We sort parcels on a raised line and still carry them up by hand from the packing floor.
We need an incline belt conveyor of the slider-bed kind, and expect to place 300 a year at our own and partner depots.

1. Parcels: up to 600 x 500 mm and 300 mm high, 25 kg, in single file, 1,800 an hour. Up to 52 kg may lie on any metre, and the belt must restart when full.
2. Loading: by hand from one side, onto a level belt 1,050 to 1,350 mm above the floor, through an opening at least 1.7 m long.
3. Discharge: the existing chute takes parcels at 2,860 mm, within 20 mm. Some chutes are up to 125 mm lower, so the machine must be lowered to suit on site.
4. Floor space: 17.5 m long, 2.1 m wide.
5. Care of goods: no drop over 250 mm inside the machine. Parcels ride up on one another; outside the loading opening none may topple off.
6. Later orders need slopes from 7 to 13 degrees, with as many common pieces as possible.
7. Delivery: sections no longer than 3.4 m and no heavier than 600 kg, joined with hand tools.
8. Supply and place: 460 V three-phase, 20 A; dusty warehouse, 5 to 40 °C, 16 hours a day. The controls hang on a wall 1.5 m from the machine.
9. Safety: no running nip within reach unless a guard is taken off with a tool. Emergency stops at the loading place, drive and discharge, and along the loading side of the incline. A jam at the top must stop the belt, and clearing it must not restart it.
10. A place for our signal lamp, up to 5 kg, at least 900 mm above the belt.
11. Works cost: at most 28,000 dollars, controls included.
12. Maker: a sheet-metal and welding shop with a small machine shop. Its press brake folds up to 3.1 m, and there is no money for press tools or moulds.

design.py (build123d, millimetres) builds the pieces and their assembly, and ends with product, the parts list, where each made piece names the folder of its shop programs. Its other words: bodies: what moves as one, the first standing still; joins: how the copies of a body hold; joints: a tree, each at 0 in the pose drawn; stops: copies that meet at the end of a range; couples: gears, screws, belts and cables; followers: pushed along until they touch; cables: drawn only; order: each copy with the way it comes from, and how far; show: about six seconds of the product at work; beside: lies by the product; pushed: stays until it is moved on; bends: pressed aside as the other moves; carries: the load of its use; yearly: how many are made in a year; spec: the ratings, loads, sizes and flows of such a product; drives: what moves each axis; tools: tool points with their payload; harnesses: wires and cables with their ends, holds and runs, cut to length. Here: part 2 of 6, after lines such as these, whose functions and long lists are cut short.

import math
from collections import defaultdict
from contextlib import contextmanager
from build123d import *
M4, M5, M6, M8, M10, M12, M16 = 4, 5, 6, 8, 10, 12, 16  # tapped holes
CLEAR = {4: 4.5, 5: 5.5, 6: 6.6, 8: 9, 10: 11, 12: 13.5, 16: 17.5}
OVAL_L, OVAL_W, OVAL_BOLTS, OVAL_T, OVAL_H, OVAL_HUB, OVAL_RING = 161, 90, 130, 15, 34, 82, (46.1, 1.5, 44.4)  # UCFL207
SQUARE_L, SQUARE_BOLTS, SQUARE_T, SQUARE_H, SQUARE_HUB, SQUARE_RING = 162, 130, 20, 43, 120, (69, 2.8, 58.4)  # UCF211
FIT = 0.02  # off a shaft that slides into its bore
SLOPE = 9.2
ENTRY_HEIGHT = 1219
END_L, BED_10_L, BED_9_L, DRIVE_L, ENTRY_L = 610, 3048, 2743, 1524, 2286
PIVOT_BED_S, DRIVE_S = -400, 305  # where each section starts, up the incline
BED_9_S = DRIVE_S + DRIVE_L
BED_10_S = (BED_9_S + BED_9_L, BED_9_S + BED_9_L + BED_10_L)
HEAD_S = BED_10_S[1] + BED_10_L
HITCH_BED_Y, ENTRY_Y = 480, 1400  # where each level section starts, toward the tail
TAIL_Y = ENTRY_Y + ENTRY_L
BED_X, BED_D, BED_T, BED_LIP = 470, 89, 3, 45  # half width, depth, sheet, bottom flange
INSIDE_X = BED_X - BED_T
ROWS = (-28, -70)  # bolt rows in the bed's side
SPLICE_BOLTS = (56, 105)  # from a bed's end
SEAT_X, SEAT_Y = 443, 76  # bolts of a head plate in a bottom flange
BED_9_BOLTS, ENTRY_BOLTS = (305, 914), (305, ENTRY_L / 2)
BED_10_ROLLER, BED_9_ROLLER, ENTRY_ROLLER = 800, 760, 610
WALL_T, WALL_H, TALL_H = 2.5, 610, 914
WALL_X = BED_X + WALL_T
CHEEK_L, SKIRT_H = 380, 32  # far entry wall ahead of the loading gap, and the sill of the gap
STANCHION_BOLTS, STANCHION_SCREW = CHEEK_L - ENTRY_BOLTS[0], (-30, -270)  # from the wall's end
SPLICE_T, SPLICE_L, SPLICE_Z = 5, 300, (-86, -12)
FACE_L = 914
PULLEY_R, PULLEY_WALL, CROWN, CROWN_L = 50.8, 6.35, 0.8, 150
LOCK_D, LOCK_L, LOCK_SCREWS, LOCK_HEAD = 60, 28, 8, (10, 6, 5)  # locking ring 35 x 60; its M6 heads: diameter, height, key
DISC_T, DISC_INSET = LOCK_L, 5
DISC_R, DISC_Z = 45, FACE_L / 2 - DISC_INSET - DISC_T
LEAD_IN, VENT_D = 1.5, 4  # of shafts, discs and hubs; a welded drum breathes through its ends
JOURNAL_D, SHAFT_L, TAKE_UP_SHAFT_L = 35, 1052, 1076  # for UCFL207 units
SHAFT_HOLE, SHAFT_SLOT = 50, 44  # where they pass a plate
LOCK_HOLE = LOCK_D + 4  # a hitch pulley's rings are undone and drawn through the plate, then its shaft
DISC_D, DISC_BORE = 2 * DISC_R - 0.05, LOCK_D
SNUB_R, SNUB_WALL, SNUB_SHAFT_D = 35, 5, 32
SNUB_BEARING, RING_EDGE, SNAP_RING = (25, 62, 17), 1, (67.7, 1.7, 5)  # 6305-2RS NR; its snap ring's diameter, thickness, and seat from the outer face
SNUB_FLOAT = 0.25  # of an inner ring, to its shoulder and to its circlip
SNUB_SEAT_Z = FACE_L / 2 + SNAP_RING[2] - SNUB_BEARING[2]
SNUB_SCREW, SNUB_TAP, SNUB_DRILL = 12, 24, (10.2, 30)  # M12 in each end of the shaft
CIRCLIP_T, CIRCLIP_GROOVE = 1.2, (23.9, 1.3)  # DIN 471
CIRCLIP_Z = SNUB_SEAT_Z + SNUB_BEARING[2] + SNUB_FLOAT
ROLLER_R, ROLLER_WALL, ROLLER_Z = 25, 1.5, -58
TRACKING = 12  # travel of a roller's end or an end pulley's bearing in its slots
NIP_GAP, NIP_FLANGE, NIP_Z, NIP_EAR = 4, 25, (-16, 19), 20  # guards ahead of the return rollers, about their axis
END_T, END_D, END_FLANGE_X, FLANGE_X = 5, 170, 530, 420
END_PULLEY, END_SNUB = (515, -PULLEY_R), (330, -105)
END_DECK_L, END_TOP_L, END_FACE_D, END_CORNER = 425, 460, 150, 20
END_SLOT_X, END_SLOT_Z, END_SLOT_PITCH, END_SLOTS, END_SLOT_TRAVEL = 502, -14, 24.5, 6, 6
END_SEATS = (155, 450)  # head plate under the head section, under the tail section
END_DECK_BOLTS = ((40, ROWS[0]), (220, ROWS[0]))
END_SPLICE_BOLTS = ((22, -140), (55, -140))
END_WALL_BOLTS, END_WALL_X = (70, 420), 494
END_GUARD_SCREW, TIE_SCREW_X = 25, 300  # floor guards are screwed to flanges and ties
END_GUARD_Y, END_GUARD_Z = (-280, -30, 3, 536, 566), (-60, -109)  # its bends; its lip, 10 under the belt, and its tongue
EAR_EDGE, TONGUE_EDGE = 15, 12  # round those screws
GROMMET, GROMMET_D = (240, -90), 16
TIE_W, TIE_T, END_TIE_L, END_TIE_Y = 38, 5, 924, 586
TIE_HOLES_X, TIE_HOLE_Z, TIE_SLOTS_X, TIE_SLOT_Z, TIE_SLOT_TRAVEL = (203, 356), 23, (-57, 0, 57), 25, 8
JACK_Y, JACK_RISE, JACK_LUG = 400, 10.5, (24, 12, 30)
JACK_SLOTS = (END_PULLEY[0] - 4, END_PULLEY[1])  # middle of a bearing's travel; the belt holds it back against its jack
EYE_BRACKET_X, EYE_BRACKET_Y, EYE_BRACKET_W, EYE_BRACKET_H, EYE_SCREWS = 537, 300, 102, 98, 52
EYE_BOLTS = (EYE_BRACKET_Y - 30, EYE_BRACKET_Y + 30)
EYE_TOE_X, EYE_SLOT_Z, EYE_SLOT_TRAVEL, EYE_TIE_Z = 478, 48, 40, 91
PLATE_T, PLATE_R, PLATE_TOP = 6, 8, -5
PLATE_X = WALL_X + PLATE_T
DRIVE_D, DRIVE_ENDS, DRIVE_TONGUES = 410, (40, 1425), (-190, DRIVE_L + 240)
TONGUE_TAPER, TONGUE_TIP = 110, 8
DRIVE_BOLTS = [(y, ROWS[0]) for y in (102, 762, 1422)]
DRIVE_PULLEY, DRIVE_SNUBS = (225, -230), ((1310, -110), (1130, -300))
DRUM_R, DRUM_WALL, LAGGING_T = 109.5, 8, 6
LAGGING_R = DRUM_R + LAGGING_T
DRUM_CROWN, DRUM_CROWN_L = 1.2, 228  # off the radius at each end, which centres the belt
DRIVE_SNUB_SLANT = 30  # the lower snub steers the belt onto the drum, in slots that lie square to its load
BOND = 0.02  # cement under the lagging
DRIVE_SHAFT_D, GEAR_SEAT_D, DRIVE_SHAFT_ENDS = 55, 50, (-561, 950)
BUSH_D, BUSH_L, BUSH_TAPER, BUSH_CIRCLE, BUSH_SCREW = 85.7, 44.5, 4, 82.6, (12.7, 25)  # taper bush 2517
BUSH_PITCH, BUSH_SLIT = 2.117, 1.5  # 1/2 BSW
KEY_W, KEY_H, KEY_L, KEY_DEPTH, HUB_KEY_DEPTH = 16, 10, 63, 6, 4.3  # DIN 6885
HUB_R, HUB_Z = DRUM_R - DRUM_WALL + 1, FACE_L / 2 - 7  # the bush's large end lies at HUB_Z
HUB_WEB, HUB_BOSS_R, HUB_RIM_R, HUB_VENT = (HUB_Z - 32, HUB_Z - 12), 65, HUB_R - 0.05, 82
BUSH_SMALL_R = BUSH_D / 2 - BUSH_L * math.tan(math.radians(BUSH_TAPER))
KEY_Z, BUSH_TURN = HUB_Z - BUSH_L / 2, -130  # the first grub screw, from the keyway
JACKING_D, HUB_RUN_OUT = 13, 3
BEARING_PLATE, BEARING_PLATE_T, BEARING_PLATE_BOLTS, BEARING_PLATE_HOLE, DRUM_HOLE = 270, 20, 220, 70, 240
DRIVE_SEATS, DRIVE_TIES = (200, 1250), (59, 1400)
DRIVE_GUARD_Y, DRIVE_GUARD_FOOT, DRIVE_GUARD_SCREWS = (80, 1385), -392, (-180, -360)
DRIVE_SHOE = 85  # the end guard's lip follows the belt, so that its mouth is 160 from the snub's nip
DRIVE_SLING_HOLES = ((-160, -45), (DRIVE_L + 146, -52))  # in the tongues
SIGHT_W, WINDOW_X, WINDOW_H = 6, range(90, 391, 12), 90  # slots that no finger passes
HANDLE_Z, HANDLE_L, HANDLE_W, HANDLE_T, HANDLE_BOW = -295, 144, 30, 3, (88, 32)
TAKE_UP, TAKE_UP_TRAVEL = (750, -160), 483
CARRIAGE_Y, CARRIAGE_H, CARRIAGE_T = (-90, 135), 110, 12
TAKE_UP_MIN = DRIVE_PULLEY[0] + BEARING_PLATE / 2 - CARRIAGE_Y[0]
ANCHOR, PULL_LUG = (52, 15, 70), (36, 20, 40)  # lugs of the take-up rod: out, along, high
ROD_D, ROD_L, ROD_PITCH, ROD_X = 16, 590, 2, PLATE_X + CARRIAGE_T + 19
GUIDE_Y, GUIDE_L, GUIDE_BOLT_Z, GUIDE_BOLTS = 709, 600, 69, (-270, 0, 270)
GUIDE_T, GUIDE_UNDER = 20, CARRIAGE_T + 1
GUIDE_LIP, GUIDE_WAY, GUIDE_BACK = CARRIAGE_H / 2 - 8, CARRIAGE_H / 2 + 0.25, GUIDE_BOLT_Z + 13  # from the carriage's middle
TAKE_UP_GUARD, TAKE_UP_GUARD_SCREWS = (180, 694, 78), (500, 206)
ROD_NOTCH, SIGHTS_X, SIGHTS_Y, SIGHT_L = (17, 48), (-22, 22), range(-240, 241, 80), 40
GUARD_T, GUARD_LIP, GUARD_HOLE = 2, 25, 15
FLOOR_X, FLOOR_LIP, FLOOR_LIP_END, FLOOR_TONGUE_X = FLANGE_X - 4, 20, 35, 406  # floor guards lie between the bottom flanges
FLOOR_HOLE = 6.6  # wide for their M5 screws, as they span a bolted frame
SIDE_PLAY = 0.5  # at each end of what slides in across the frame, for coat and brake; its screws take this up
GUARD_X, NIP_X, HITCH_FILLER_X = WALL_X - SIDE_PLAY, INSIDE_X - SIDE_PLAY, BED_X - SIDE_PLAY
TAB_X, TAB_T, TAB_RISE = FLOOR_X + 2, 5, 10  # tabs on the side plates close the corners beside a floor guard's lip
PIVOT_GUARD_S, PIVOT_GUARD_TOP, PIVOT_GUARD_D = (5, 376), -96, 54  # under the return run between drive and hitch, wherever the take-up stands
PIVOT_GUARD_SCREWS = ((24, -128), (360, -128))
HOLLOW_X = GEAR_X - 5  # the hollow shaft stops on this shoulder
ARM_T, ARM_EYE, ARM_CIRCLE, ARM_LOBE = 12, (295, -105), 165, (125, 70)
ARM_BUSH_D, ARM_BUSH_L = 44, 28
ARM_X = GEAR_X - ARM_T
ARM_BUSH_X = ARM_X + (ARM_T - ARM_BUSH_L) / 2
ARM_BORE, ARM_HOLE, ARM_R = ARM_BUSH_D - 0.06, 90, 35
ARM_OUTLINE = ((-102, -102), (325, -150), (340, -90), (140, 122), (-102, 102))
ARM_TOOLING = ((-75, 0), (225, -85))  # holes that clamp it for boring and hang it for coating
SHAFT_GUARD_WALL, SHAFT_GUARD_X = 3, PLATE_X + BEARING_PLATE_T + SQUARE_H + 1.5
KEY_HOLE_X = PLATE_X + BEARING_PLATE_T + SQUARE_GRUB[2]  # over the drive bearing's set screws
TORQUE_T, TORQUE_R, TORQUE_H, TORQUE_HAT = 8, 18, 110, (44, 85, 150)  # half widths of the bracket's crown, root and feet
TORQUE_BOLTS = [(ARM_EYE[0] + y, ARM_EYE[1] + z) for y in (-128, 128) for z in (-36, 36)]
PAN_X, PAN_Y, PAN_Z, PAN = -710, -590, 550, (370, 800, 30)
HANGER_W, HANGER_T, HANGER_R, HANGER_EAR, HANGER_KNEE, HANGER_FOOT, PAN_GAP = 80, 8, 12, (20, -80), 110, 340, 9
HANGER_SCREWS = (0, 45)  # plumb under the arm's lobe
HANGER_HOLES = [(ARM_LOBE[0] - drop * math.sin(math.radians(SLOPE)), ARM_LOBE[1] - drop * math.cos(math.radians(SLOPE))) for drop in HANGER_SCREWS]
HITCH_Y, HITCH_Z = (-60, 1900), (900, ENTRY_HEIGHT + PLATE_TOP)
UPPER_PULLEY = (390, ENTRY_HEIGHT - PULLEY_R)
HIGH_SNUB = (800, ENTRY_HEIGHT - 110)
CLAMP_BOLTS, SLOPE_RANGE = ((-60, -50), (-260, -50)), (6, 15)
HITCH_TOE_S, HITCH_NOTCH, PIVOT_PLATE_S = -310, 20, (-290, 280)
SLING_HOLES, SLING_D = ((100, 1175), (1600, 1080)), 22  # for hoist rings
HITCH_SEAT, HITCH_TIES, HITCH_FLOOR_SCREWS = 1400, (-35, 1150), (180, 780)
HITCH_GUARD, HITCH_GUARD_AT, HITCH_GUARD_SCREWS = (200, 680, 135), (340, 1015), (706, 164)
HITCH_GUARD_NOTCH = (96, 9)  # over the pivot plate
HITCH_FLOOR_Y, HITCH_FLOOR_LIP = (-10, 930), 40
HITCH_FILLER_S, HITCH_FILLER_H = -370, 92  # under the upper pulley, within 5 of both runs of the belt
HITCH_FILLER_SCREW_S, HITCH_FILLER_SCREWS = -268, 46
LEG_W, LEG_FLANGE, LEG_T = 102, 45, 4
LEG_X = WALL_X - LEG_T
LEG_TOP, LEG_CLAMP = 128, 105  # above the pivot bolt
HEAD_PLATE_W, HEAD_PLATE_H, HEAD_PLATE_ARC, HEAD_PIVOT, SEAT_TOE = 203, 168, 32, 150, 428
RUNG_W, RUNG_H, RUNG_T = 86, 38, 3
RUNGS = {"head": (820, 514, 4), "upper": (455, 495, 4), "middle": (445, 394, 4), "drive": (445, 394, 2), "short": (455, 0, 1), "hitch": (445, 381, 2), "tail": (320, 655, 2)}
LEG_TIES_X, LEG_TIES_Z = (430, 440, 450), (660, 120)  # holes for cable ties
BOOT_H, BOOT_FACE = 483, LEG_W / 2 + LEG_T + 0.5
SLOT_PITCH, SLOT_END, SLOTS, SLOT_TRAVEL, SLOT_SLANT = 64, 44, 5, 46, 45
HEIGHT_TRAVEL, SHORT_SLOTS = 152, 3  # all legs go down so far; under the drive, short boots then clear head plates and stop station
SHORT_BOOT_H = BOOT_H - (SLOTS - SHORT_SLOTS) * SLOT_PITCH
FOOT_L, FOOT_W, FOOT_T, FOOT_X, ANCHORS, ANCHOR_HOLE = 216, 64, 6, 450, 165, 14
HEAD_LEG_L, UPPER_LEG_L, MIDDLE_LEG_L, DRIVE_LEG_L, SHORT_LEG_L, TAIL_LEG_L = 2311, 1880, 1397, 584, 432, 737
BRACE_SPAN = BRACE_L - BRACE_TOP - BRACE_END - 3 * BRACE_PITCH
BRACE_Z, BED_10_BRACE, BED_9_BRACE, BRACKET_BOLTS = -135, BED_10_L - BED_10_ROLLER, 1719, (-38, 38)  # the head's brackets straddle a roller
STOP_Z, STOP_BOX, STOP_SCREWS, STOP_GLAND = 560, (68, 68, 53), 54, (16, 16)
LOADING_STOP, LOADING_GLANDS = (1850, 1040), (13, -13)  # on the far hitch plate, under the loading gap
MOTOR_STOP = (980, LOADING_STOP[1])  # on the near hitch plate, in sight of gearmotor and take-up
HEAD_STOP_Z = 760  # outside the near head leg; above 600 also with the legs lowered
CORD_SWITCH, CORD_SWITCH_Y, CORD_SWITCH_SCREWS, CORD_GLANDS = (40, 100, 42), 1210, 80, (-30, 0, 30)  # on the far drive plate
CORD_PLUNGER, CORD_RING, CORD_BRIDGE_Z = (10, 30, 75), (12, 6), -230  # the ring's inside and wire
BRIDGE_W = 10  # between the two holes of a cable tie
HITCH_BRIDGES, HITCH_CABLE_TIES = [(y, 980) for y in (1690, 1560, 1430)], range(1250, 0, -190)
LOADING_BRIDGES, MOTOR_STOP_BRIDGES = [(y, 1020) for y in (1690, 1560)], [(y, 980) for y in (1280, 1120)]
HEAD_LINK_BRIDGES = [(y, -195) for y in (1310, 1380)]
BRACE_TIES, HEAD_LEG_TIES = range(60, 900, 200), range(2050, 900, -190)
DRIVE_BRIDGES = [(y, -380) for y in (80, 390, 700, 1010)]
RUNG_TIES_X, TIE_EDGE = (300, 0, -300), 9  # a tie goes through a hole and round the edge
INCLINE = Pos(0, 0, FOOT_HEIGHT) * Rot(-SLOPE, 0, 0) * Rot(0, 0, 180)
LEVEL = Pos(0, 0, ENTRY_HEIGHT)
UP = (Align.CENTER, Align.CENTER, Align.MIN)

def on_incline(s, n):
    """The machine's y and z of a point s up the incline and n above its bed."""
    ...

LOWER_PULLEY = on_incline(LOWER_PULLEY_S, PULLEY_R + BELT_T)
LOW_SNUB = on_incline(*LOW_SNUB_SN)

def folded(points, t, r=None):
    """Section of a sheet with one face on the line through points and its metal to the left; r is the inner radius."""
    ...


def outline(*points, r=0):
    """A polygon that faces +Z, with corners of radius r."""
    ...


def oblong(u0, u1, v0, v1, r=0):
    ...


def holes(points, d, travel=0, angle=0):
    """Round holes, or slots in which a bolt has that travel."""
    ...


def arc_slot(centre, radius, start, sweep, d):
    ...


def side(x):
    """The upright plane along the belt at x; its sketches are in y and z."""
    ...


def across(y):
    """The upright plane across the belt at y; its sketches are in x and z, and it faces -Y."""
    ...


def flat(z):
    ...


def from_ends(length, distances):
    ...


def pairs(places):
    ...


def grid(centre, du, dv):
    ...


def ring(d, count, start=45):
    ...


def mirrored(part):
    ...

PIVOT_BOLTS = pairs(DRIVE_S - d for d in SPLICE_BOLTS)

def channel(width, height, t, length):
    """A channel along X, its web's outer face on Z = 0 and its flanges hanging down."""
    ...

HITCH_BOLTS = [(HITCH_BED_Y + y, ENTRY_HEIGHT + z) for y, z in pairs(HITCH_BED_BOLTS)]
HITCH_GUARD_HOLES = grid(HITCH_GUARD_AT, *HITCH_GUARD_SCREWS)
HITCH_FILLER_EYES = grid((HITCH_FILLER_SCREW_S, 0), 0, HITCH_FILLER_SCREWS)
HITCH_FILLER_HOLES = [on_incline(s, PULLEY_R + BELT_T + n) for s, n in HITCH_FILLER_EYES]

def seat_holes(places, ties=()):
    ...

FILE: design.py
def make_right_end_plate():
    inner, bend = WALL_X - END_T, 2 * END_T
    nose = END_L - bend
    web = [(0, -bend), (END_TOP_L + END_T, -bend), (END_TOP_L + END_T, 0), (nose, 0), (nose, bend - END_D), (0, bend - END_D)]
    slots = [(END_SLOT_X, END_SLOT_Z - k * END_SLOT_PITCH) for k in range(END_SLOTS)]
    with BuildPart() as plate:
        extrude(side(inner) * outline(*web), END_T)
        extrude(across(0) * folded([(END_FLANGE_X, 0), (inner, 0), (inner, -2 * bend)], END_T), -END_TOP_L)
        extrude(across(0) * folded([(FLANGE_X, -END_D), (WALL_X, -END_D), (WALL_X, 2 * bend - END_D)], END_T), -nose)
        extrude(flat(0) * folded([(END_FLANGE_X, END_L), (inner, END_L), (inner, nose - bend)], END_T), -END_FACE_D)
        corner = outline((END_FLANGE_X - END_CORNER, -END_FACE_D), (END_FLANGE_X, -END_FACE_D), (END_FLANGE_X, END_CORNER - END_FACE_D))
        extrude(across(END_L) * corner, END_T, mode=Mode.SUBTRACT)
        extrude(across(END_L) * holes(slots, CLEAR[8], END_SLOT_TRAVEL), END_T, mode=Mode.SUBTRACT)
        for cut in (
            holes([(JACK_SLOTS[0], 0)], SHAFT_SLOT + TRACKING, 2 * PULLEY_R, 90),  # with the walls off, the pulley lifts out
            holes(grid(JACK_SLOTS, OVAL_BOLTS, 0), CLEAR[12], TRACKING),  # UCFL207
            holes([END_SNUB], CLEAR[12], TRACKING),
            holes([*END_DECK_BOLTS, *END_SPLICE_BOLTS], CLEAR[10]),
            holes([GROMMET], GROMMET_D),
            holes([(END_TOP_L + END_T / 2, -bend)], END_T, END_T, 90),  # bend reliefs
            holes([(nose, -END_FACE_D - END_T / 2)], END_T, END_T),
        ):
            extrude(side(inner) * cut, END_T, mode=Mode.SUBTRACT)
        extrude(flat(0) * holes([(END_WALL_X, y) for y in (*END_WALL_BOLTS, *EYE_BOLTS)], CLEAR[8]), -END_T, mode=Mode.SUBTRACT)
        extrude(flat(-END_D) * seat_holes(END_SEATS, [END_TIE_Y]), END_T, mode=Mode.SUBTRACT)
        extrude(flat(-END_D) * holes([(SEAT_X, END_GUARD_SCREW)], M5), END_T, mode=Mode.SUBTRACT)
    return plate.part


def make_left_end_plate():
    return mirrored(make_right_end_plate())


def make_cross_tie():
    heel = END_L - END_TIE_Y
    with BuildPart() as tie:
        extrude(side(0) * folded([(heel - TIE_W, 0), (heel, 0), (heel, TIE_W)], TIE_T), END_TIE_L / 2, both=True)
        extrude(holes(grid((0, 0), 2 * SEAT_X, 0), CLEAR[10]), TIE_T, mode=Mode.SUBTRACT)
        extrude(holes(grid((0, 0), 2 * TIE_SCREW_X, 0), M5), TIE_T, mode=Mode.SUBTRACT)
        extrude(across(heel) * holes([(x, TIE_HOLE_Z) for x in from_ends(0, TIE_HOLES_X)], CLEAR[8]), TIE_T, mode=Mode.SUBTRACT)
        extrude(across(heel) * holes([(x, TIE_SLOT_Z) for x in TIE_SLOTS_X], CLEAR[8], TIE_SLOT_TRAVEL, 90), TIE_T, mode=Mode.SUBTRACT)
    return tie.part


def lug(size, rise, d):
    """A block that stands on Z = 0, with a hole along Y."""
    out, along, high = size
    with BuildPart() as block:
        Box(high, along, out, align=UP)
        chamfer(block.edges().filter_by(Axis.Y).group_by(Axis.Z)[-1], 5)
        extrude(across(0) * holes([(0, rise)], d), along, both=True, mode=Mode.SUBTRACT)
    return block.part


def make_jack_lug():
    return lug(JACK_LUG, JACK_RISE, M10)


def heavy_flange(y0, y1, z):
    """The bottom flange of a 6 mm side plate."""
    with BuildPart() as flange:
        extrude(across(y0) * folded([(FLANGE_X, z), (PLATE_X, z), (PLATE_X, z + 30)], PLATE_T, PLATE_R), y0 - y1)
    return flange.part


DRIVE_SPLICE_BOLTS = pairs(DRIVE_L + d for d in SPLICE_BOLTS)
GUIDE_HOLES = [(GUIDE_Y + y, TAKE_UP[1] + z) for y in GUIDE_BOLTS for z in (-GUIDE_BOLT_Z, GUIDE_BOLT_Z)]
TORQUE_HOLES = [(DRIVE_PULLEY[0] + y, DRIVE_PULLEY[1] + z) for y, z in TORQUE_BOLTS]
TAKE_UP_GUARD_HOLES = grid((GUIDE_Y, TAKE_UP[1]), *TAKE_UP_GUARD_SCREWS)
DRIVE_GUARD_HOLES = [(y, z) for y in (DRIVE_GUARD_Y[0] - GUARD_HOLE, DRIVE_GUARD_Y[1] + GUARD_HOLE) for z in DRIVE_GUARD_SCREWS]


def bridges(places):
    return holes([p for place in places for p in grid(place, 0, BRIDGE_W)], CLEAR[4])


def drive_plate(*own_cuts):
    """A right-hand plate."""
    (y0, y1), (toe, tip), low, foot = DRIVE_ENDS, DRIVE_TONGUES, SPLICE_Z[0], PLATE_T + PLATE_R - DRIVE_D
    top = [(toe, PLATE_TOP), (tip - TONGUE_TAPER, PLATE_TOP), (tip, low + TONGUE_TIP)]
    with BuildPart() as plate:
        extrude(side(WALL_X) * outline(*top, (tip, low), (y1, low), (y1, foot), (y0, foot), (y0, low), (toe, low)), PLATE_T)
        add(heavy_flange(y0, y1, -DRIVE_D))
        for cut in (
            holes([DRIVE_PULLEY], DRUM_HOLE),
            holes([(TAKE_UP_MIN + TAKE_UP_TRAVEL / 2, TAKE_UP[1])], SHAFT_SLOT, TAKE_UP_TRAVEL + OVAL_BOLTS - 2 * M12),  # for the shaft and the tips of its bearing's screws
            holes([*grid(DRIVE_PULLEY, BEARING_PLATE_BOLTS, BEARING_PLATE_BOLTS), DRIVE_SNUBS[0]], CLEAR[12]),
            holes([DRIVE_SNUBS[1]], CLEAR[12], TRACKING, DRIVE_SNUB_SLANT),
            holes([*DRIVE_BOLTS, *DRIVE_SPLICE_BOLTS, *pairs(-d for d in SPLICE_BOLTS)], CLEAR[10]),
            holes(GUIDE_HOLES, CLEAR[8]),
            holes([*TAKE_UP_GUARD_HOLES, *DRIVE_GUARD_HOLES, (PIVOT_GUARD_SCREWS[1][0] - DRIVE_S, PIVOT_GUARD_SCREWS[1][1])], M6),
            holes(DRIVE_SLING_HOLES, SLING_D),
            *own_cuts,
        ):
            extrude(side(WALL_X) * cut, PLATE_T, mode=Mode.SUBTRACT)
        extrude(flat(-DRIVE_D) * seat_holes(DRIVE_SEATS, DRIVE_TIES), PLATE_T, mode=Mode.SUBTRACT)
    return plate.part


def make_near_drive_plate():
    return drive_plate(holes(TORQUE_HOLES, CLEAR[12]))


def make_far_drive_plate():
    upright = holes([p for y in CORD_GLANDS[:2] for p in grid((CORD_SWITCH_Y + y, CORD_BRIDGE_Z), BRIDGE_W, 0)], CLEAR[4])
    return mirrored(drive_plate(bridges([*DRIVE_BRIDGES, *HEAD_LINK_BRIDGES]), upright, holes(grid((CORD_SWITCH_Y, ROWS[1]), CORD_SWITCH_SCREWS, 0), CLEAR[4])))


HITCH_SPLICE_BOLTS = pairs((SPLICE_BOLTS[1], ENTRY_BOLTS[0]))


def hitch_plate(*own_cuts):
    splice = [(ENTRY_Y + y, ENTRY_HEIGHT + z) for y, z in HITCH_SPLICE_BOLTS]
    arms = [Vector(on_incline(*p)) - Vector(LOWER_PULLEY) for p in CLAMP_BOLTS]
    least, most = SLOPE_RANGE
    with BuildPart() as plate:
        extrude(side(WALL_X) * oblong(*HITCH_Y, HITCH_Z[0] + PLATE_T + PLATE_R, HITCH_Z[1]), PLATE_T)
        add(heavy_flange(*HITCH_Y, HITCH_Z[0]))
        for cut in (
            holes([UPPER_PULLEY, LOWER_PULLEY], LOCK_HOLE),
            holes([*grid(UPPER_PULLEY, OVAL_BOLTS, 0), *grid(LOWER_PULLEY, OVAL_BOLTS, 0), LOW_SNUB], CLEAR[12]),  # UCFL207
            holes([HIGH_SNUB], CLEAR[12], TRACKING),
            holes([*HITCH_BOLTS, *splice], CLEAR[10]),
            holes([*HITCH_GUARD_HOLES, *HITCH_FILLER_HOLES, on_incline(*PIVOT_GUARD_SCREWS[0])], M6),
            # one plate serves every slope, set about the lower pulley; legs and the hitch's walls and guards are cut for the slope ordered
            *[arc_slot(LOWER_PULLEY, a.length, math.degrees(math.atan2(a.Y, a.X)) + SLOPE - most, most - least, CLEAR[10]) for a in arms],
            holes(SLING_HOLES, SLING_D),
            *own_cuts,
        ):
            extrude(side(WALL_X) * cut, 2 * PLATE_T, both=True, mode=Mode.SUBTRACT)
        extrude(flat(HITCH_Z[0]) * seat_holes([HITCH_SEAT], HITCH_TIES), PLATE_T, mode=Mode.SUBTRACT)
        extrude(flat(HITCH_Z[0]) * holes([(SEAT_X, y) for y in HITCH_FLOOR_SCREWS], M5), PLATE_T, mode=Mode.SUBTRACT)
    return plate.part


def stop_holes(at, glands=(0,)):
    """For a stop station's rear glands and its screws."""
    return holes([(at[0], at[1] + z) for z in glands], CLEAR[STOP_GLAND[0]]), holes(grid(at, STOP_SCREWS, 0), CLEAR[4])


def make_far_hitch_plate():
    toes = [(ENTRY_Y + y + STANCHION_SCREW[0], ENTRY_HEIGHT + STANCHION_SCREW[1]) for y in (0, CHEEK_L)]
    with BuildPart() as plate:
        add(hitch_plate(*stop_holes(LOADING_STOP, LOADING_GLANDS), bridges([*HITCH_BRIDGES, *LOADING_BRIDGES]), holes(toes, M8)))
        extrude(flat(HITCH_Z[0]) * holes([(FLANGE_X + TIE_EDGE, y) for y in HITCH_CABLE_TIES], CLEAR[5]), PLATE_T, mode=Mode.SUBTRACT)
    return plate.part


def make_near_hitch_plate():
    return mirrored(hitch_plate(*stop_holes(MOTOR_STOP), bridges(MOTOR_STOP_BRIDGES)))


def make_pivot_plate():
    with BuildPart() as plate:
        extrude(side(0) * oblong(*PIVOT_PLATE_S, *SPLICE_Z, r=12), PLATE_T / 2, both=True)
        extrude(side(0) * holes([*PIVOT_BOLTS, *CLAMP_BOLTS], CLEAR[10]), PLATE_T, both=True, mode=Mode.SUBTRACT)
    return plate.part


# ---------------------------------------------------------------- pulleys and rollers, about Z


def turned(*profile):
    """A round piece from its (radius, z) profile."""
    with BuildPart() as part:
        revolve(Plane.XZ * outline(*profile), Axis.Z)
    return part.part


def both_ends(*half):
    return [*half, *[(r, -z) for r, z in half[::-1]]]


def sleeve(outer, inner, z0, z1):
    return turned((inner / 2, z0), (outer / 2, z0), (outer / 2, z1), (inner / 2, z1))


def recess(r, floor, lead=LEAD_IN):
    """A seat in a tube's end, from its floor out to its lead-in."""
    return [(r, floor), (r, FACE_L / 2 - lead), (r + lead / 2, FACE_L / 2)]


DISC_SEAT = recess(DISC_R, DISC_Z)
CROWN_LINE = [(PULLEY_R - CROWN, FACE_L / 2), (PULLEY_R, FACE_L / 2 - CROWN_L)]


def make_pulley_shell():
    return turned(*both_ends((PULLEY_R - PULLEY_WALL, DISC_Z), *DISC_SEAT, *CROWN_LINE))


def make_pulley_disc():
    """A hub, bored for its locking ring; nothing is welded to the shaft."""
    with BuildPart() as disc:
        add(sleeve(DISC_D, DISC_BORE, 0, DISC_T))
        chamfer(disc.edges().group_by(Axis.Z)[-1].sort_by(SortBy.RADIUS)[0], LEAD_IN)
    return disc.part


def make_locking_ring():
    """As tightened; its two slit cones are drawn as one."""
    (d, height, key), places = LOCK_HEAD, ring((LOCK_D + JOURNAL_D) / 2, LOCK_SCREWS)
    with BuildPart() as lock:
        add(sleeve(LOCK_D + 2 * FIT, JOURNAL_D - 3 * FIT, 0, LOCK_L))
        extrude(flat(LOCK_L) * holes(places, d), height)
        with BuildSketch(flat(LOCK_L + height)):
            with Locations(*places):
                RegularPolygon(key / 2, 6, major_radius=False)
        extrude(amount=-height / 2, mode=Mode.SUBTRACT)
    return lock.part


def journal_end(length):
    r, end = (JOURNAL_D - FIT) / 2, length / 2
    return [(r - LEAD_IN, end), (r, end - LEAD_IN)]


def plain_shaft(length):
    return turned(*both_ends((0, length / 2), *journal_end(length)))


def make_pulley_shaft():
    return plain_shaft(SHAFT_L)


def make_take_up_shaft():
    return plain_shaft(TAKE_UP_SHAFT_L)


# The turning outer rings are pressed in (N7) until their snap rings lie on the tube's faced ends; the standing inner rings slide (g6).
SNUB_SEAT, SNUB_JOURNAL = recess(SNUB_BEARING[1] / 2 - 0.01, SNUB_SEAT_Z - 1, 1), SNUB_BEARING[0] - 0.01
SNUB_EDGE = [(SNUB_R - 1, FACE_L / 2), (SNUB_R, FACE_L / 2 - 1)]


def make_snub_tube():
    return turned(*both_ends((SNUB_R - SNUB_WALL, SNUB_SEAT[0][1]), *SNUB_SEAT, *SNUB_EDGE))


def snub_journal(end):
    """From the shaft's end in to its shoulder."""
    seat, shoulder = SNUB_JOURNAL / 2, SNUB_SEAT_Z - SNUB_FLOAT
    return [(seat - LEAD_IN / 2, end), (seat, end - LEAD_IN), (seat, shoulder), (SNUB_SHAFT_D / 2, shoulder)]


def snub_shaft(end):
    """Stands still between the side plates, and ties them together."""
    (core, deep), (root, width) = SNUB_DRILL, CIRCLIP_GROOVE
    tapped = [(0, end - deep - 0.3 * core), (core / 2, end - deep), (core / 2, end - SNUB_TAP), (SNUB_SCREW / 2, end - SNUB_TAP), (SNUB_SCREW / 2, end)]
    with BuildPart() as shaft:
        add(turned(*both_ends(*tapped, *snub_journal(end))))
        for z in (CIRCLIP_Z, -CIRCLIP_Z - width):
            add(sleeve(SNUB_SHAFT_D, root, z, z + width), mode=Mode.SUBTRACT)
    return shaft.part


def make_snub_shaft():
    return snub_shaft(WALL_X)


def make_end_snub_shaft():
    return snub_shaft(WALL_X - END_T)


HUB_SEAT = recess(HUB_R, HUB_WEB[0])
GRUB_HOLES, JACKING_HOLE = ring(BUSH_CIRCLE, 2, BUSH_TURN), ring(BUSH_CIRCLE, 1, BUSH_TURN + 90)


def make_drive_shell():
    return turned(*both_ends((DRUM_R - DRUM_WALL, HUB_WEB[0]), *HUB_SEAT, (DRUM_R, FACE_L / 2)))


LAGGING_CROWN = [(LAGGING_R - DRUM_CROWN, FACE_L / 2), (LAGGING_R, FACE_L / 2 - DRUM_CROWN_L)]


def make_drive_lagging():
    return turned(*both_ends((DRUM_R + BOND, FACE_L / 2), *LAGGING_CROWN))


def make_drive_hub():
    """End disc, bored for taper bush 2517."""
    back, (inner, outer) = HUB_Z - BUSH_L, HUB_WEB
    web = [(HUB_BOSS_R, inner), (HUB_RIM_R, inner), (HUB_RIM_R, outer), (HUB_BOSS_R, outer)]
    with BuildPart() as hub:
        add(turned((BUSH_SMALL_R, back), (HUB_BOSS_R, back), *web, (HUB_BOSS_R, HUB_Z), (BUSH_D / 2, HUB_Z)))
        boss = hub.edges().filter_by(GeomType.CIRCLE).filter_by(lambda edge: math.isclose(edge.radius, HUB_BOSS_R)).sort_by(Axis.Z)
        fillet(boss[1:3], LEAD_IN)
        chamfer(boss[::3], LEAD_IN)
        chamfer(hub.edges().group_by(Axis.Z)[0].sort_by(SortBy.RADIUS)[0], HUB_RUN_OUT)
        extrude(flat(back) * holes(GRUB_HOLES, BUSH_SCREW[0]), BUSH_L, mode=Mode.SUBTRACT)  # half threads, 1/2 BSW
        extrude(flat(HUB_Z) * holes(JACKING_HOLE, JACKING_D), -BUSH_SCREW[1], mode=Mode.SUBTRACT)  # a screw bears on its floor to free the bush
        extrude(flat(back) * holes([(HUB_VENT, 0)], VENT_D), BUSH_L, mode=Mode.SUBTRACT)
    return hub.part


def make_taper_bush():
    """As tightened, with its two grub screws."""
    bore = DRIVE_SHAFT_D / 2 - FIT
    with BuildPart() as bush:
        add(turned((bore, HUB_Z - BUSH_L), (BUSH_SMALL_R, HUB_Z - BUSH_L), (BUSH_D / 2, HUB_Z), (bore, HUB_Z)))
        extrude(oblong(0, DRIVE_SHAFT_D / 2 + HUB_KEY_DEPTH, -KEY_W / 2, KEY_W / 2), HUB_Z, mode=Mode.SUBTRACT)
        extrude(oblong(-BUSH_D, 0, -BUSH_SLIT / 2, BUSH_SLIT / 2), HUB_Z, mode=Mode.SUBTRACT)
        extrude(flat(HUB_Z) * holes(JACKING_HOLE, BUSH_SCREW[0]), -BUSH_SCREW[1], mode=Mode.SUBTRACT)
        extrude(flat(HUB_Z) * holes(GRUB_HOLES, BUSH_SCREW[0]), -BUSH_SCREW[1])
        with BuildSketch(flat(HUB_Z)):
            with Locations(*GRUB_HOLES):
                RegularPolygon(3, 6, major_radius=False)
        extrude(amount=-6, mode=Mode.SUBTRACT)
    return bush.part


def make_drive_key():
    with BuildPart() as key:
        extrude(side(DRIVE_SHAFT_D / 2 - KEY_DEPTH) * holes([(0, 0)], KEY_W, KEY_L - KEY_W, 90), KEY_H)
    return key.part


def drive_shaft_line():
    (z0, z1), r, seat = DRIVE_SHAFT_ENDS, (DRIVE_SHAFT_D - FIT) / 2, (GEAR_SEAT_D - FIT) / 2
    return [(r - LEAD_IN, z0), (r, z0 + LEAD_IN), (r, HOLLOW_X), (seat, HOLLOW_X), (seat, z1 - LEAD_IN), (seat - LEAD_IN, z1)]


def make_drive_shaft():
    with BuildPart() as shaft:
        add(turned((0, DRIVE_SHAFT_ENDS[0]), *drive_shaft_line(), (0, DRIVE_SHAFT_ENDS[1])))
        fillet(shaft.edges().filter_by(GeomType.CIRCLE).filter_by_position(Axis.Z, HOLLOW_X - 1, HOLLOW_X + 1).sort_by(SortBy.RADIUS)[0], LEAD_IN)
        extrude(side(DRIVE_SHAFT_D / 2 - KEY_DEPTH) * holes([(0, -KEY_Z), (0, KEY_Z)], KEY_W, KEY_L - KEY_W, 90), KEY_H, mode=Mode.SUBTRACT)
    return shaft.part


# ---------------------------------------------------------------- drive fittings; Z points out of the side plate, but X does for the torque arm and its bracket


def make_bearing_plate():
    with BuildPart() as plate:
        with BuildSketch():
            RectangleRounded(BEARING_PLATE, BEARING_PLATE, 10)
            Circle(BEARING_PLATE_HOLE / 2, mode=Mode.SUBTRACT)
            with GridLocations(SQUARE_BOLTS, SQUARE_BOLTS, 2, 2):
                Circle(M16 / 2, mode=Mode.SUBTRACT)  # UCF211
            with GridLocations(BEARING_PLATE_BOLTS, BEARING_PLATE_BOLTS, 2, 2):
                Circle(M12 / 2, mode=Mode.SUBTRACT)
        extrude(amount=BEARING_PLATE_T)
    return plate.part


def make_take_up_carriage():
    with BuildPart() as carriage:
        extrude(oblong(-CARRIAGE_H / 2, CARRIAGE_H / 2, *CARRIAGE_Y, r=5), CARRIAGE_T)
        extrude(holes([(0, 0)], SHAFT_HOLE), CARRIAGE_T, mode=Mode.SUBTRACT)
        extrude(holes(grid((0, 0), 0, OVAL_BOLTS), M12), CARRIAGE_T, mode=Mode.SUBTRACT)  # UCFL207
    return carriage.part


def make_take_up_guide():
    section = outline((GUIDE_WAY, 0), (GUIDE_BACK, 0), (GUIDE_BACK, GUIDE_T), (GUIDE_LIP, GUIDE_T), (GUIDE_LIP, GUIDE_UNDER), (GUIDE_WAY, GUIDE_UNDER))
    with BuildPart() as guide:
        extrude(across(0) * section, GUIDE_L / 2, both=True)
        extrude(holes([(GUIDE_BOLT_Z, y) for y in GUIDE_BOLTS], M8), GUIDE_T, mode=Mode.SUBTRACT)
    return guide.part


def make_pull_lug():
    return lug(PULL_LUG, ROD_X - PLATE_X - CARRIAGE_T, ROD_D)  # M16


def make_anchor_lug():
    return lug(ANCHOR, ROD_X - PLATE_X, CLEAR[ROD_D])

def make_torque_arm():
    with BuildPart() as arm:
        extrude(side(ARM_X) * outline(*ARM_OUTLINE, r=ARM_R), ARM_T)
        for cut in (holes([(0, 0)], ARM_HOLE), holes(ring(ARM_CIRCLE, 4), CLEAR[12]), holes([ARM_EYE], ARM_BORE), holes(HANGER_HOLES, M10), holes(ARM_TOOLING, CLEAR[6])):
            extrude(side(ARM_X) * cut, ARM_T, mode=Mode.SUBTRACT)
    return arm.part


def make_shaft_guard():
    with BuildPart() as guard:
        add(sleeve(2 * PULLEY_R, 2 * (PULLEY_R - SHAFT_GUARD_WALL), SHAFT_GUARD_X, ARM_X))
        extrude(side(0) * holes([(0, KEY_HOLE_X)], CLEAR[6]), -PULLEY_R, mode=Mode.SUBTRACT)
    return guard.part


def make_torque_bush():
    return sleeve(ARM_BUSH_D, 16.2, 0, ARM_BUSH_L)


def make_torque_bracket():
    """A hat section, whose legs take the arm's 3.4 kN on edge."""
    (y, z), (crown, root, foot), under = ARM_EYE, TORQUE_HAT, ARM_BUSH_X - TORQUE_T
    line = [(x, y + out) for x, out in both_ends((PLATE_X, foot), (PLATE_X, root), (under, crown))]
    with BuildPart() as bracket:
        extrude(flat(z) * folded(line, TORQUE_T, TORQUE_R), TORQUE_H / 2, both=True)
        extrude(side(PLATE_X) * holes(TORQUE_BOLTS, CLEAR[12]), TORQUE_T, mode=Mode.SUBTRACT)
        extrude(side(under) * holes([ARM_EYE], CLEAR[16]), TORQUE_T, mode=Mode.SUBTRACT)
    return bracket.part


HANGER_AT = on_incline(DRIVE_S + DRIVE_PULLEY[0] + ARM_LOBE[0], DRIVE_PULLEY[1] + ARM_LOBE[1])


def make_pan_hanger():
    eye, edge = HANGER_AT[1], PAN_X + PAN[0] / 2 + PAN_GAP
    line = [*[(-ARM_X, eye + z) for z in HANGER_EAR], (edge, PAN_Z + HANGER_KNEE), (edge, PAN_Z), (edge - HANGER_FOOT, PAN_Z)]
    with BuildPart() as hanger:
        extrude(across(0) * folded(line, HANGER_T, HANGER_R), HANGER_W / 2, both=True)
        extrude(side(-ARM_X) * holes([(0, eye - drop) for drop in HANGER_SCREWS], CLEAR[10]), HANGER_T, mode=Mode.SUBTRACT)
    return hanger.part


# ---------------------------------------------------------------- guards


def tray(width, length, height, end_lip=0, side_lip=0, t=GUARD_T):
    """A four-sided cover that stands on its open side. Its sides meet edge to edge under the bend reliefs, for a corner weld."""
    relief, seam = 2.5 * t, t + 0.2

    def section(half, lip):
        foot = [(half + lip, t), (half, t)] if lip else [(half, 0)]
        return folded([*foot, (half, height), (-half, height), *[(-u, v) for u, v in foot[::-1]]], t)

    with BuildPart() as cover:
        extrude(side(0) * section(length / 2, end_lip), width / 2 - relief, both=True)
        extrude(across(0) * section(width / 2, side_lip), length / 2 - relief, both=True)
        for plane, place, span, lip in ((across, length, width, end_lip), (side, width, length, side_lip)):
            for sign in (-1, 1):
                extrude(plane(sign * (place - t) / 2) * oblong(seam - span / 2, span / 2 - seam, relief if lip else 0, height - relief), t / 2, both=True)
    return cover.part


def under_belt(y, snub, roller_y):
    """The height of a guard's lip under the return run, between a snub and the next roller; no finger passes over it."""
    low, high = snub[1] + SNUB_R, ROLLER_Z + ROLLER_R
    return round(low + (high - low) * (y - snub[0]) / (roller_y - snub[0]) - NIP_GAP, 1)


def make_drip_pan():
    return tray(*PAN)  # corners are welded shut


def make_hitch_guard():
    front, (wide, deep) = -HITCH_GUARD[1] / 2, HITCH_GUARD_NOTCH
    with BuildPart() as guard:
        add(tray(*HITCH_GUARD, end_lip=GUARD_LIP))
        extrude(oblong(-wide / 2, wide / 2, front - GUARD_LIP, front + GUARD_T), deep, mode=Mode.SUBTRACT)
        extrude(holes(grid((0, 0), *HITCH_GUARD_SCREWS[::-1]), CLEAR[6]), GUARD_T, mode=Mode.SUBTRACT)
    return guard.part


def make_take_up_guard():
    half, low, (rod, high) = CARRIAGE_H / 2 + GUARD_T, CARRIAGE_T + GUARD_T, ROD_NOTCH
    notch = outline((-half, 0), (half, 0), (half, low), (rod, low), (rod, high), (-rod, high), (-rod, low), (-half, low))
    with BuildPart() as guard:
        add(tray(*TAKE_UP_GUARD, side_lip=GUARD_LIP))
        extrude(across(0) * notch, TAKE_UP_GUARD[1], both=True, mode=Mode.SUBTRACT)  # for carriage and rod
        extrude(holes(grid((0, 0), *TAKE_UP_GUARD_SCREWS[::-1]), CLEAR[6]), GUARD_T, mode=Mode.SUBTRACT)
        sights = holes([(x, y) for x in SIGHTS_X for y in SIGHTS_Y], SIGHT_W, SIGHT_L, 90)
        extrude(flat(TAKE_UP_GUARD[2]) * sights, -GUARD_T, mode=Mode.SUBTRACT)
    return guard.part


def drive_guard(top, lip):
    """lip: where the top flange ends."""
    foot, relief = DRIVE_GUARD_FOOT, 2.5 * GUARD_T
    with BuildPart() as guard:
        extrude(flat(foot + relief) * folded([(-GUARD_X, GUARD_LIP), (-GUARD_X, 0), (GUARD_X, 0), (GUARD_X, GUARD_LIP)], GUARD_T), top - foot - 2 * relief)
        extrude(side(0) * folded([lip, (0, top), (0, foot), (GUARD_LIP, foot)], GUARD_T), GUARD_X - relief, both=True)  # lips
        extrude(side(0) * holes([(GUARD_HOLE, z) for z in DRIVE_GUARD_SCREWS], CLEAR[6]), WALL_X, both=True, mode=Mode.SUBTRACT)
        extrude(across(0) * holes([(x, HANDLE_Z) for x in from_ends(0, WINDOW_X)], SIGHT_W, WINDOW_H, 90), -GUARD_T, mode=Mode.SUBTRACT)
    return guard.part


def make_drive_back_guard():
    top = PIVOT_GUARD_TOP - PIVOT_GUARD_D - GUARD_T
    return drive_guard(top, (GUARD_LIP, top))


def make_drive_end_guard():
    top, mouth = (under_belt(DRIVE_GUARD_Y[1] + y, DRIVE_SNUBS[0], DRIVE_L + BED_9_ROLLER) for y in (0, DRIVE_SHOE))
    return drive_guard(top, (DRIVE_SHOE, mouth))


def make_pivot_guard():
    """An upturned pan that joins the drive's guards to the hitch's, so that the belt between them is out of reach."""
    first, last = PIVOT_GUARD_S
    with BuildPart() as guard:
        with Locations((0, (first + last) / 2, PIVOT_GUARD_TOP - PIVOT_GUARD_D)):
            add(tray(2 * GUARD_X, last - first, PIVOT_GUARD_D))
        extrude(side(0) * holes(PIVOT_GUARD_SCREWS, CLEAR[8]), WALL_X, both=True, mode=Mode.SUBTRACT)  # wide, as they span the pivot
    return guard.part


def make_guard_handle():
    foot, bow, rise = HANDLE_L / 2, HANDLE_BOW[0] / 2, HANDLE_BOW[1]
    with BuildPart() as handle:
        extrude(folded([(-foot, 0), (-bow, 0), (-bow, rise), (bow, rise), (bow, 0), (foot, 0)], HANDLE_T), HANDLE_W / 2, both=True)
    return handle.part


def floor_guard(line, z, ears, screws):
    """Closes the opening between two bottom flanges at height z; its ears lie under them."""
    with BuildPart() as guard:
        extrude(side(0) * folded(line, GUARD_T), FLOOR_X, both=True)
        for y in ears:
            extrude(flat(z) * oblong(-SEAT_X - EAR_EDGE, SEAT_X + EAR_EDGE, y - EAR_EDGE, y + EAR_EDGE, r=5), -GUARD_T)
        extrude(flat(z) * holes(screws, FLOOR_HOLE), 2 * END_T, both=True, mode=Mode.SUBTRACT)
    return guard.part


DRIVE_FLOOR_HOLES = [p for y in DRIVE_TIES for p in grid((0, y), 2 * TIE_SCREW_X, 0)]
HITCH_FLOOR_HOLES = [p for y in HITCH_FLOOR_SCREWS for p in grid((0, y), 2 * SEAT_X, 0)]
END_FLOOR_HOLES = [*grid((0, END_GUARD_SCREW), 2 * SEAT_X, 0), *grid((0, END_TIE_Y), 2 * TIE_SCREW_X, 0)]


def make_drive_floor_guard():
    (first, last), z = DRIVE_TIES, -DRIVE_D - TIE_T - GUARD_T
    section = folded([(-FLOOR_X, z + FLOOR_LIP), (-FLOOR_X, z), (FLOOR_X, z), (FLOOR_X, z + FLOOR_LIP)], GUARD_T)
    with BuildPart() as guard:
        extrude(across(first + FLOOR_LIP_END) * section, first + 2 * FLOOR_LIP_END - last)
        extrude(flat(z) * oblong(-FLOOR_TONGUE_X, FLOOR_TONGUE_X, first - TONGUE_EDGE, last + TONGUE_EDGE, r=5), GUARD_T)
        extrude(flat(z) * holes(DRIVE_FLOOR_HOLES, FLOOR_HOLE), GUARD_T, mode=Mode.SUBTRACT)
    return guard.part


def make_hitch_floor_guard():
    (front, back), z = HITCH_FLOOR_Y, HITCH_Z[0] - GUARD_T
    lip = ENTRY_HEIGHT + under_belt(back, (HIGH_SNUB[0], HIGH_SNUB[1] - ENTRY_HEIGHT), ENTRY_Y + ENTRY_ROLLER) - 1
    line = [(front, z + HITCH_FLOOR_LIP), (front, z), (back, z), (back, lip), (back - FLOOR_LIP, lip)]
    return floor_guard(line, HITCH_Z[0], HITCH_FLOOR_SCREWS, HITCH_FLOOR_HOLES)


def end_floor_guard(*mouth):
    (*_, heel, joggle, seat), z = END_GUARD_Y, -END_D - GUARD_T
    line = [*mouth, (heel, z), (joggle, z), (seat, z + END_T), (END_TIE_Y + TONGUE_EDGE, z + END_T)]
    return floor_guard(line, -END_D, [END_GUARD_SCREW], END_FLOOR_HOLES)


def make_end_floor_guard():
    """At the head, where the belt runs out over the lip."""
    (tip, knee, *_), (lip, tongue) = END_GUARD_Y, END_GUARD_Z
    return end_floor_guard((tip, lip), (tip, tongue), (knee, tongue))


TAIL_LIP = under_belt(END_GUARD_Y[2] + FLOOR_LIP, END_SNUB, -ENTRY_ROLLER)


def make_tail_floor_guard():
    """Here the belt runs in, over a lip that is turned with it."""
    return end_floor_guard((END_GUARD_Y[2] + FLOOR_LIP, TAIL_LIP), (END_GUARD_Y[2], TAIL_LIP))


def guard_tab(plate_x, flange, top):
    with BuildPart() as tab:
        extrude(across(0) * oblong(TAB_X, plate_x, flange + TAB_RISE, top), TAB_T / 2, both=True)
        fillet(tab.edges().filter_by(Axis.Y).group_by(Axis.X)[0], 3)
    return tab.part


def make_hitch_guard_tab():
    return guard_tab(WALL_X, HITCH_Z[0] + PLATE_T, ENTRY_HEIGHT - BED_D - 1)


def make_tail_guard_tab():
    return guard_tab(WALL_X - END_T, END_T - END_D, TAIL_LIP)


def make_nip_guard():
    """Fills the wedge where the belt runs onto a return roller. The roller's screws clamp its ears, so it is tracked with the roller."""
    (low, top), web, relief = NIP_Z, ROLLER_R + NIP_GAP, 2.5 * GUARD_T
    right, heel = [(NIP_X, -NIP_EAR), (NIP_X, web + GUARD_T)], 2 * BED_T - BED_D - ROLLER_Z - 2 * SIDE_PLAY
    with BuildPart() as guard:
        extrude(flat(low) * folded([*right, *[(-x, y) for x, y in right[::-1]]], GUARD_T), top - relief - low)
        extrude(side(0) * folded([(web + NIP_FLANGE, top), (web, top), (web, low)], GUARD_T), FACE_L / 2, both=True)
        for x in (-NIP_X, NIP_X - GUARD_T):  # heels, which the bed's bottom bends keep from turning
            extrude(side(x) * oblong(-NIP_EAR, NIP_EAR, heel, 0, r=3), GUARD_T)
        extrude(side(0) * holes([(0, 0)], CLEAR[8]), INSIDE_X, both=True, mode=Mode.SUBTRACT)
    return guard.part


def make_hitch_filler():
    """A channel that shuts the mouth of the hitch, where the belt would draw goods and hands onto the lower pulley."""
    face, half = HITCH_FILLER_S, HITCH_FILLER_H / 2
    right = [(HITCH_FILLER_X, face - GUARD_T), (HITCH_FILLER_X, HITCH_FILLER_SCREW_S + EAR_EDGE)]
    with BuildPart() as filler:
        extrude(side(0) * folded(both_ends((face - GUARD_LIP, -half), (face, -half)), GUARD_T), FACE_L / 2, both=True)
        extrude(folded([*[(-x, y) for x, y in right[::-1]], *right], GUARD_T), half - 2.5 * GUARD_T, both=True)
        fillet(filler.edges().filter_by(Axis.X).group_by(Axis.Y)[-1], EAR_EDGE)
        extrude(side(0) * holes(HITCH_FILLER_EYES, CLEAR[6]), BED_X, both=True, mode=Mode.SUBTRACT)
    return filler.part


def make_sensor_bracket():
    with BuildPart() as bracket:
        extrude(across(0) * folded([(EYE_TOE_X, WALL_T), (EYE_BRACKET_X, WALL_T), (EYE_BRACKET_X, EYE_BRACKET_H)], BED_T), EYE_BRACKET_W / 2, both=True)
        fillet(bracket.edges().filter_by(Axis.X).group_by(Axis.Z)[-1], 5)
        extrude(holes([(END_WALL_X, y - EYE_BRACKET_Y) for y in EYE_BOLTS], CLEAR[8]), WALL_T + BED_T, mode=Mode.SUBTRACT)
        extrude(side(EYE_BRACKET_X) * holes(grid((0, EYE_SLOT_Z), EYE_SCREWS, 0), CLEAR[4], EYE_SLOT_TRAVEL, 90), -BED_T, mode=Mode.SUBTRACT)
        extrude(side(EYE_BRACKET_X) * holes([(0, EYE_TIE_Z)], CLEAR[5]), -BED_T, mode=Mode.SUBTRACT)  # for a cable tie
    return bracket.part


# ---------------------------------------------------------------- supports

# Each support: where its head plates bear, its leg, and the leg's length under the pivot
SUPPORTS = {
    "head": (INCLINE * Pos(0, HEAD_S + END_SEATS[0], -END_D), "Head leg", HEAD_LEG_L),
    "upper": (INCLINE * Pos(0, BED_10_S[1], -BED_D), "Upper leg", UPPER_LEG_L),
    "middle": (INCLINE * Pos(0, BED_10_S[0], -BED_D), "Middle leg", MIDDLE_LEG_L),
    "drive": (INCLINE * Pos(0, DRIVE_S + DRIVE_SEATS[1], -DRIVE_D), "Drive leg", DRIVE_LEG_L),
    "short": (INCLINE * Pos(0, DRIVE_S + DRIVE_SEATS[0], -DRIVE_D), "Short leg", SHORT_LEG_L),
    "hitch": (Pos(0, HITCH_SEAT, HITCH_Z[0]), "Drive leg", DRIVE_LEG_L),
    "tail": (LEVEL * Pos(0, TAIL_Y + END_SEATS[1], -END_D), "Tail leg", TAIL_LEG_L),
}
PIVOTS = {name: (support[0] * Pos(0, 0, -HEAD_PIVOT)).position for name, support in SUPPORTS.items()}
BRACES = {"head": BED_10_S[1] + BED_10_BRACE, "middle": BED_9_S + BED_9_BRACE}


def rung_heights(support):
    lowest, pitch, count = RUNGS[support]
    return [lowest + k * pitch for k in range(count)]


def brace_ends(support):
    """y and z of the bolts at the bed and at the leg."""
    y, z = on_incline(BRACES[support], BRACE_Z)
    leg_y = PIVOTS[support].Y
    return (y, z), (leg_y, z - math.sqrt(BRACE_SPAN**2 - (y - leg_y) ** 2))


def height_slots(first, step, angle, count=SLOTS):
    """Slanted slots; those of leg and boot cross at every height."""
    return holes([(0, first + k * step) for k in range(count)], CLEAR[10], SLOT_TRAVEL, angle)


def leg(length, brace=None, stop=False):
    half, toe = LEG_W / 2, LEG_X - LEG_FLANGE
    cuts = [holes([(0, 0)], CLEAR[10]), arc_slot((0, 0), LEG_CLAMP, 90 - SLOPE_RANGE[1], 2 * SLOPE_RANGE[1], CLEAR[10]), height_slots(SLOT_END - length, SLOT_PITCH, -SLOT_SLANT)]
    if brace:
        cuts.append(holes([(0, brace_ends(brace)[1][1] - PIVOTS[brace].Z)], CLEAR[10]))
    with BuildPart() as upright:
        extrude(flat(-length) * folded([(toe, -half), (LEG_X, -half), (LEG_X, half), (toe, half)], LEG_T), length + LEG_TOP)
        for cut in cuts:
            extrude(side(LEG_X) * cut, 2 * LEG_T, both=True, mode=Mode.SUBTRACT)
        if stop:
            station = (SEAT_X, STOP_Z - PIVOTS["drive"].Z)
            extrude(across(half) * holes(grid(station, 0, STOP_SCREWS), CLEAR[4]), LEG_T, mode=Mode.SUBTRACT)
            extrude(across(half) * holes([station], CLEAR[STOP_GLAND[0]]), LEG_T, mode=Mode.SUBTRACT)
            extrude(across(-half) * holes([(x, LEG_TIES_Z[0] - PIVOTS["drive"].Z) for x in LEG_TIES_X], CLEAR[4]), -LEG_T, mode=Mode.SUBTRACT)
    return upright.part


def make_head_leg():
    with BuildPart() as upright:
        add(leg(HEAD_LEG_L, brace="head"))
        for cut in stop_holes((0, HEAD_STOP_Z - PIVOTS["head"].Z)):
            extrude(side(LEG_X) * cut, -LEG_T, mode=Mode.SUBTRACT)
    return upright.part


def make_far_head_leg():
    ties = [(x, z - PIVOTS["head"].Z) for x in LEG_TIES_X[1:] for z in HEAD_LEG_TIES]
    with BuildPart() as upright:
        add(leg(HEAD_LEG_L, brace="head"))
        extrude(across(LEG_W / 2) * holes(ties, CLEAR[4]), LEG_T, mode=Mode.SUBTRACT)
    return upright.part


def make_upper_leg():
    return leg(UPPER_LEG_L)


def make_middle_leg():
    return leg(MIDDLE_LEG_L, brace="middle")


def make_drive_leg():
    return leg(DRIVE_LEG_L, stop=True)


def make_short_leg():
    return leg(SHORT_LEG_L)


def make_tail_leg():
    return leg(TAIL_LEG_L)


def make_rung():
    with BuildPart() as rung:
        add(channel(RUNG_W, RUNG_H, RUNG_T, 2 * (LEG_X - LEG_T)))
        extrude(across(RUNG_W / 2) * holes([(x, TIE_EDGE - RUNG_H) for x in RUNG_TIES_X], CLEAR[5]), RUNG_T, mode=Mode.SUBTRACT)
    return rung.part


def boot(height, slots):
    half, toe = BOOT_FACE, LEG_X - LEG_FLANGE
    with BuildPart() as socket:
        extrude(flat(FOOT_T) * folded([(toe, -half), (WALL_X, -half), (WALL_X, half), (toe, half)], LEG_T), height - FOOT_T)
        extrude(side(LEG_X) * height_slots(height - SLOT_END, -SLOT_PITCH, SLOT_SLANT, slots), LEG_T, mode=Mode.SUBTRACT)
        extrude(across(0) * holes([(x, LEG_TIES_Z[1]) for x in LEG_TIES_X], CLEAR[4]), LEG_W, both=True, mode=Mode.SUBTRACT)
    return socket.part


def make_boot():
    return boot(BOOT_H, SLOTS)


def make_short_boot():
    return boot(SHORT_BOOT_H, SHORT_SLOTS)
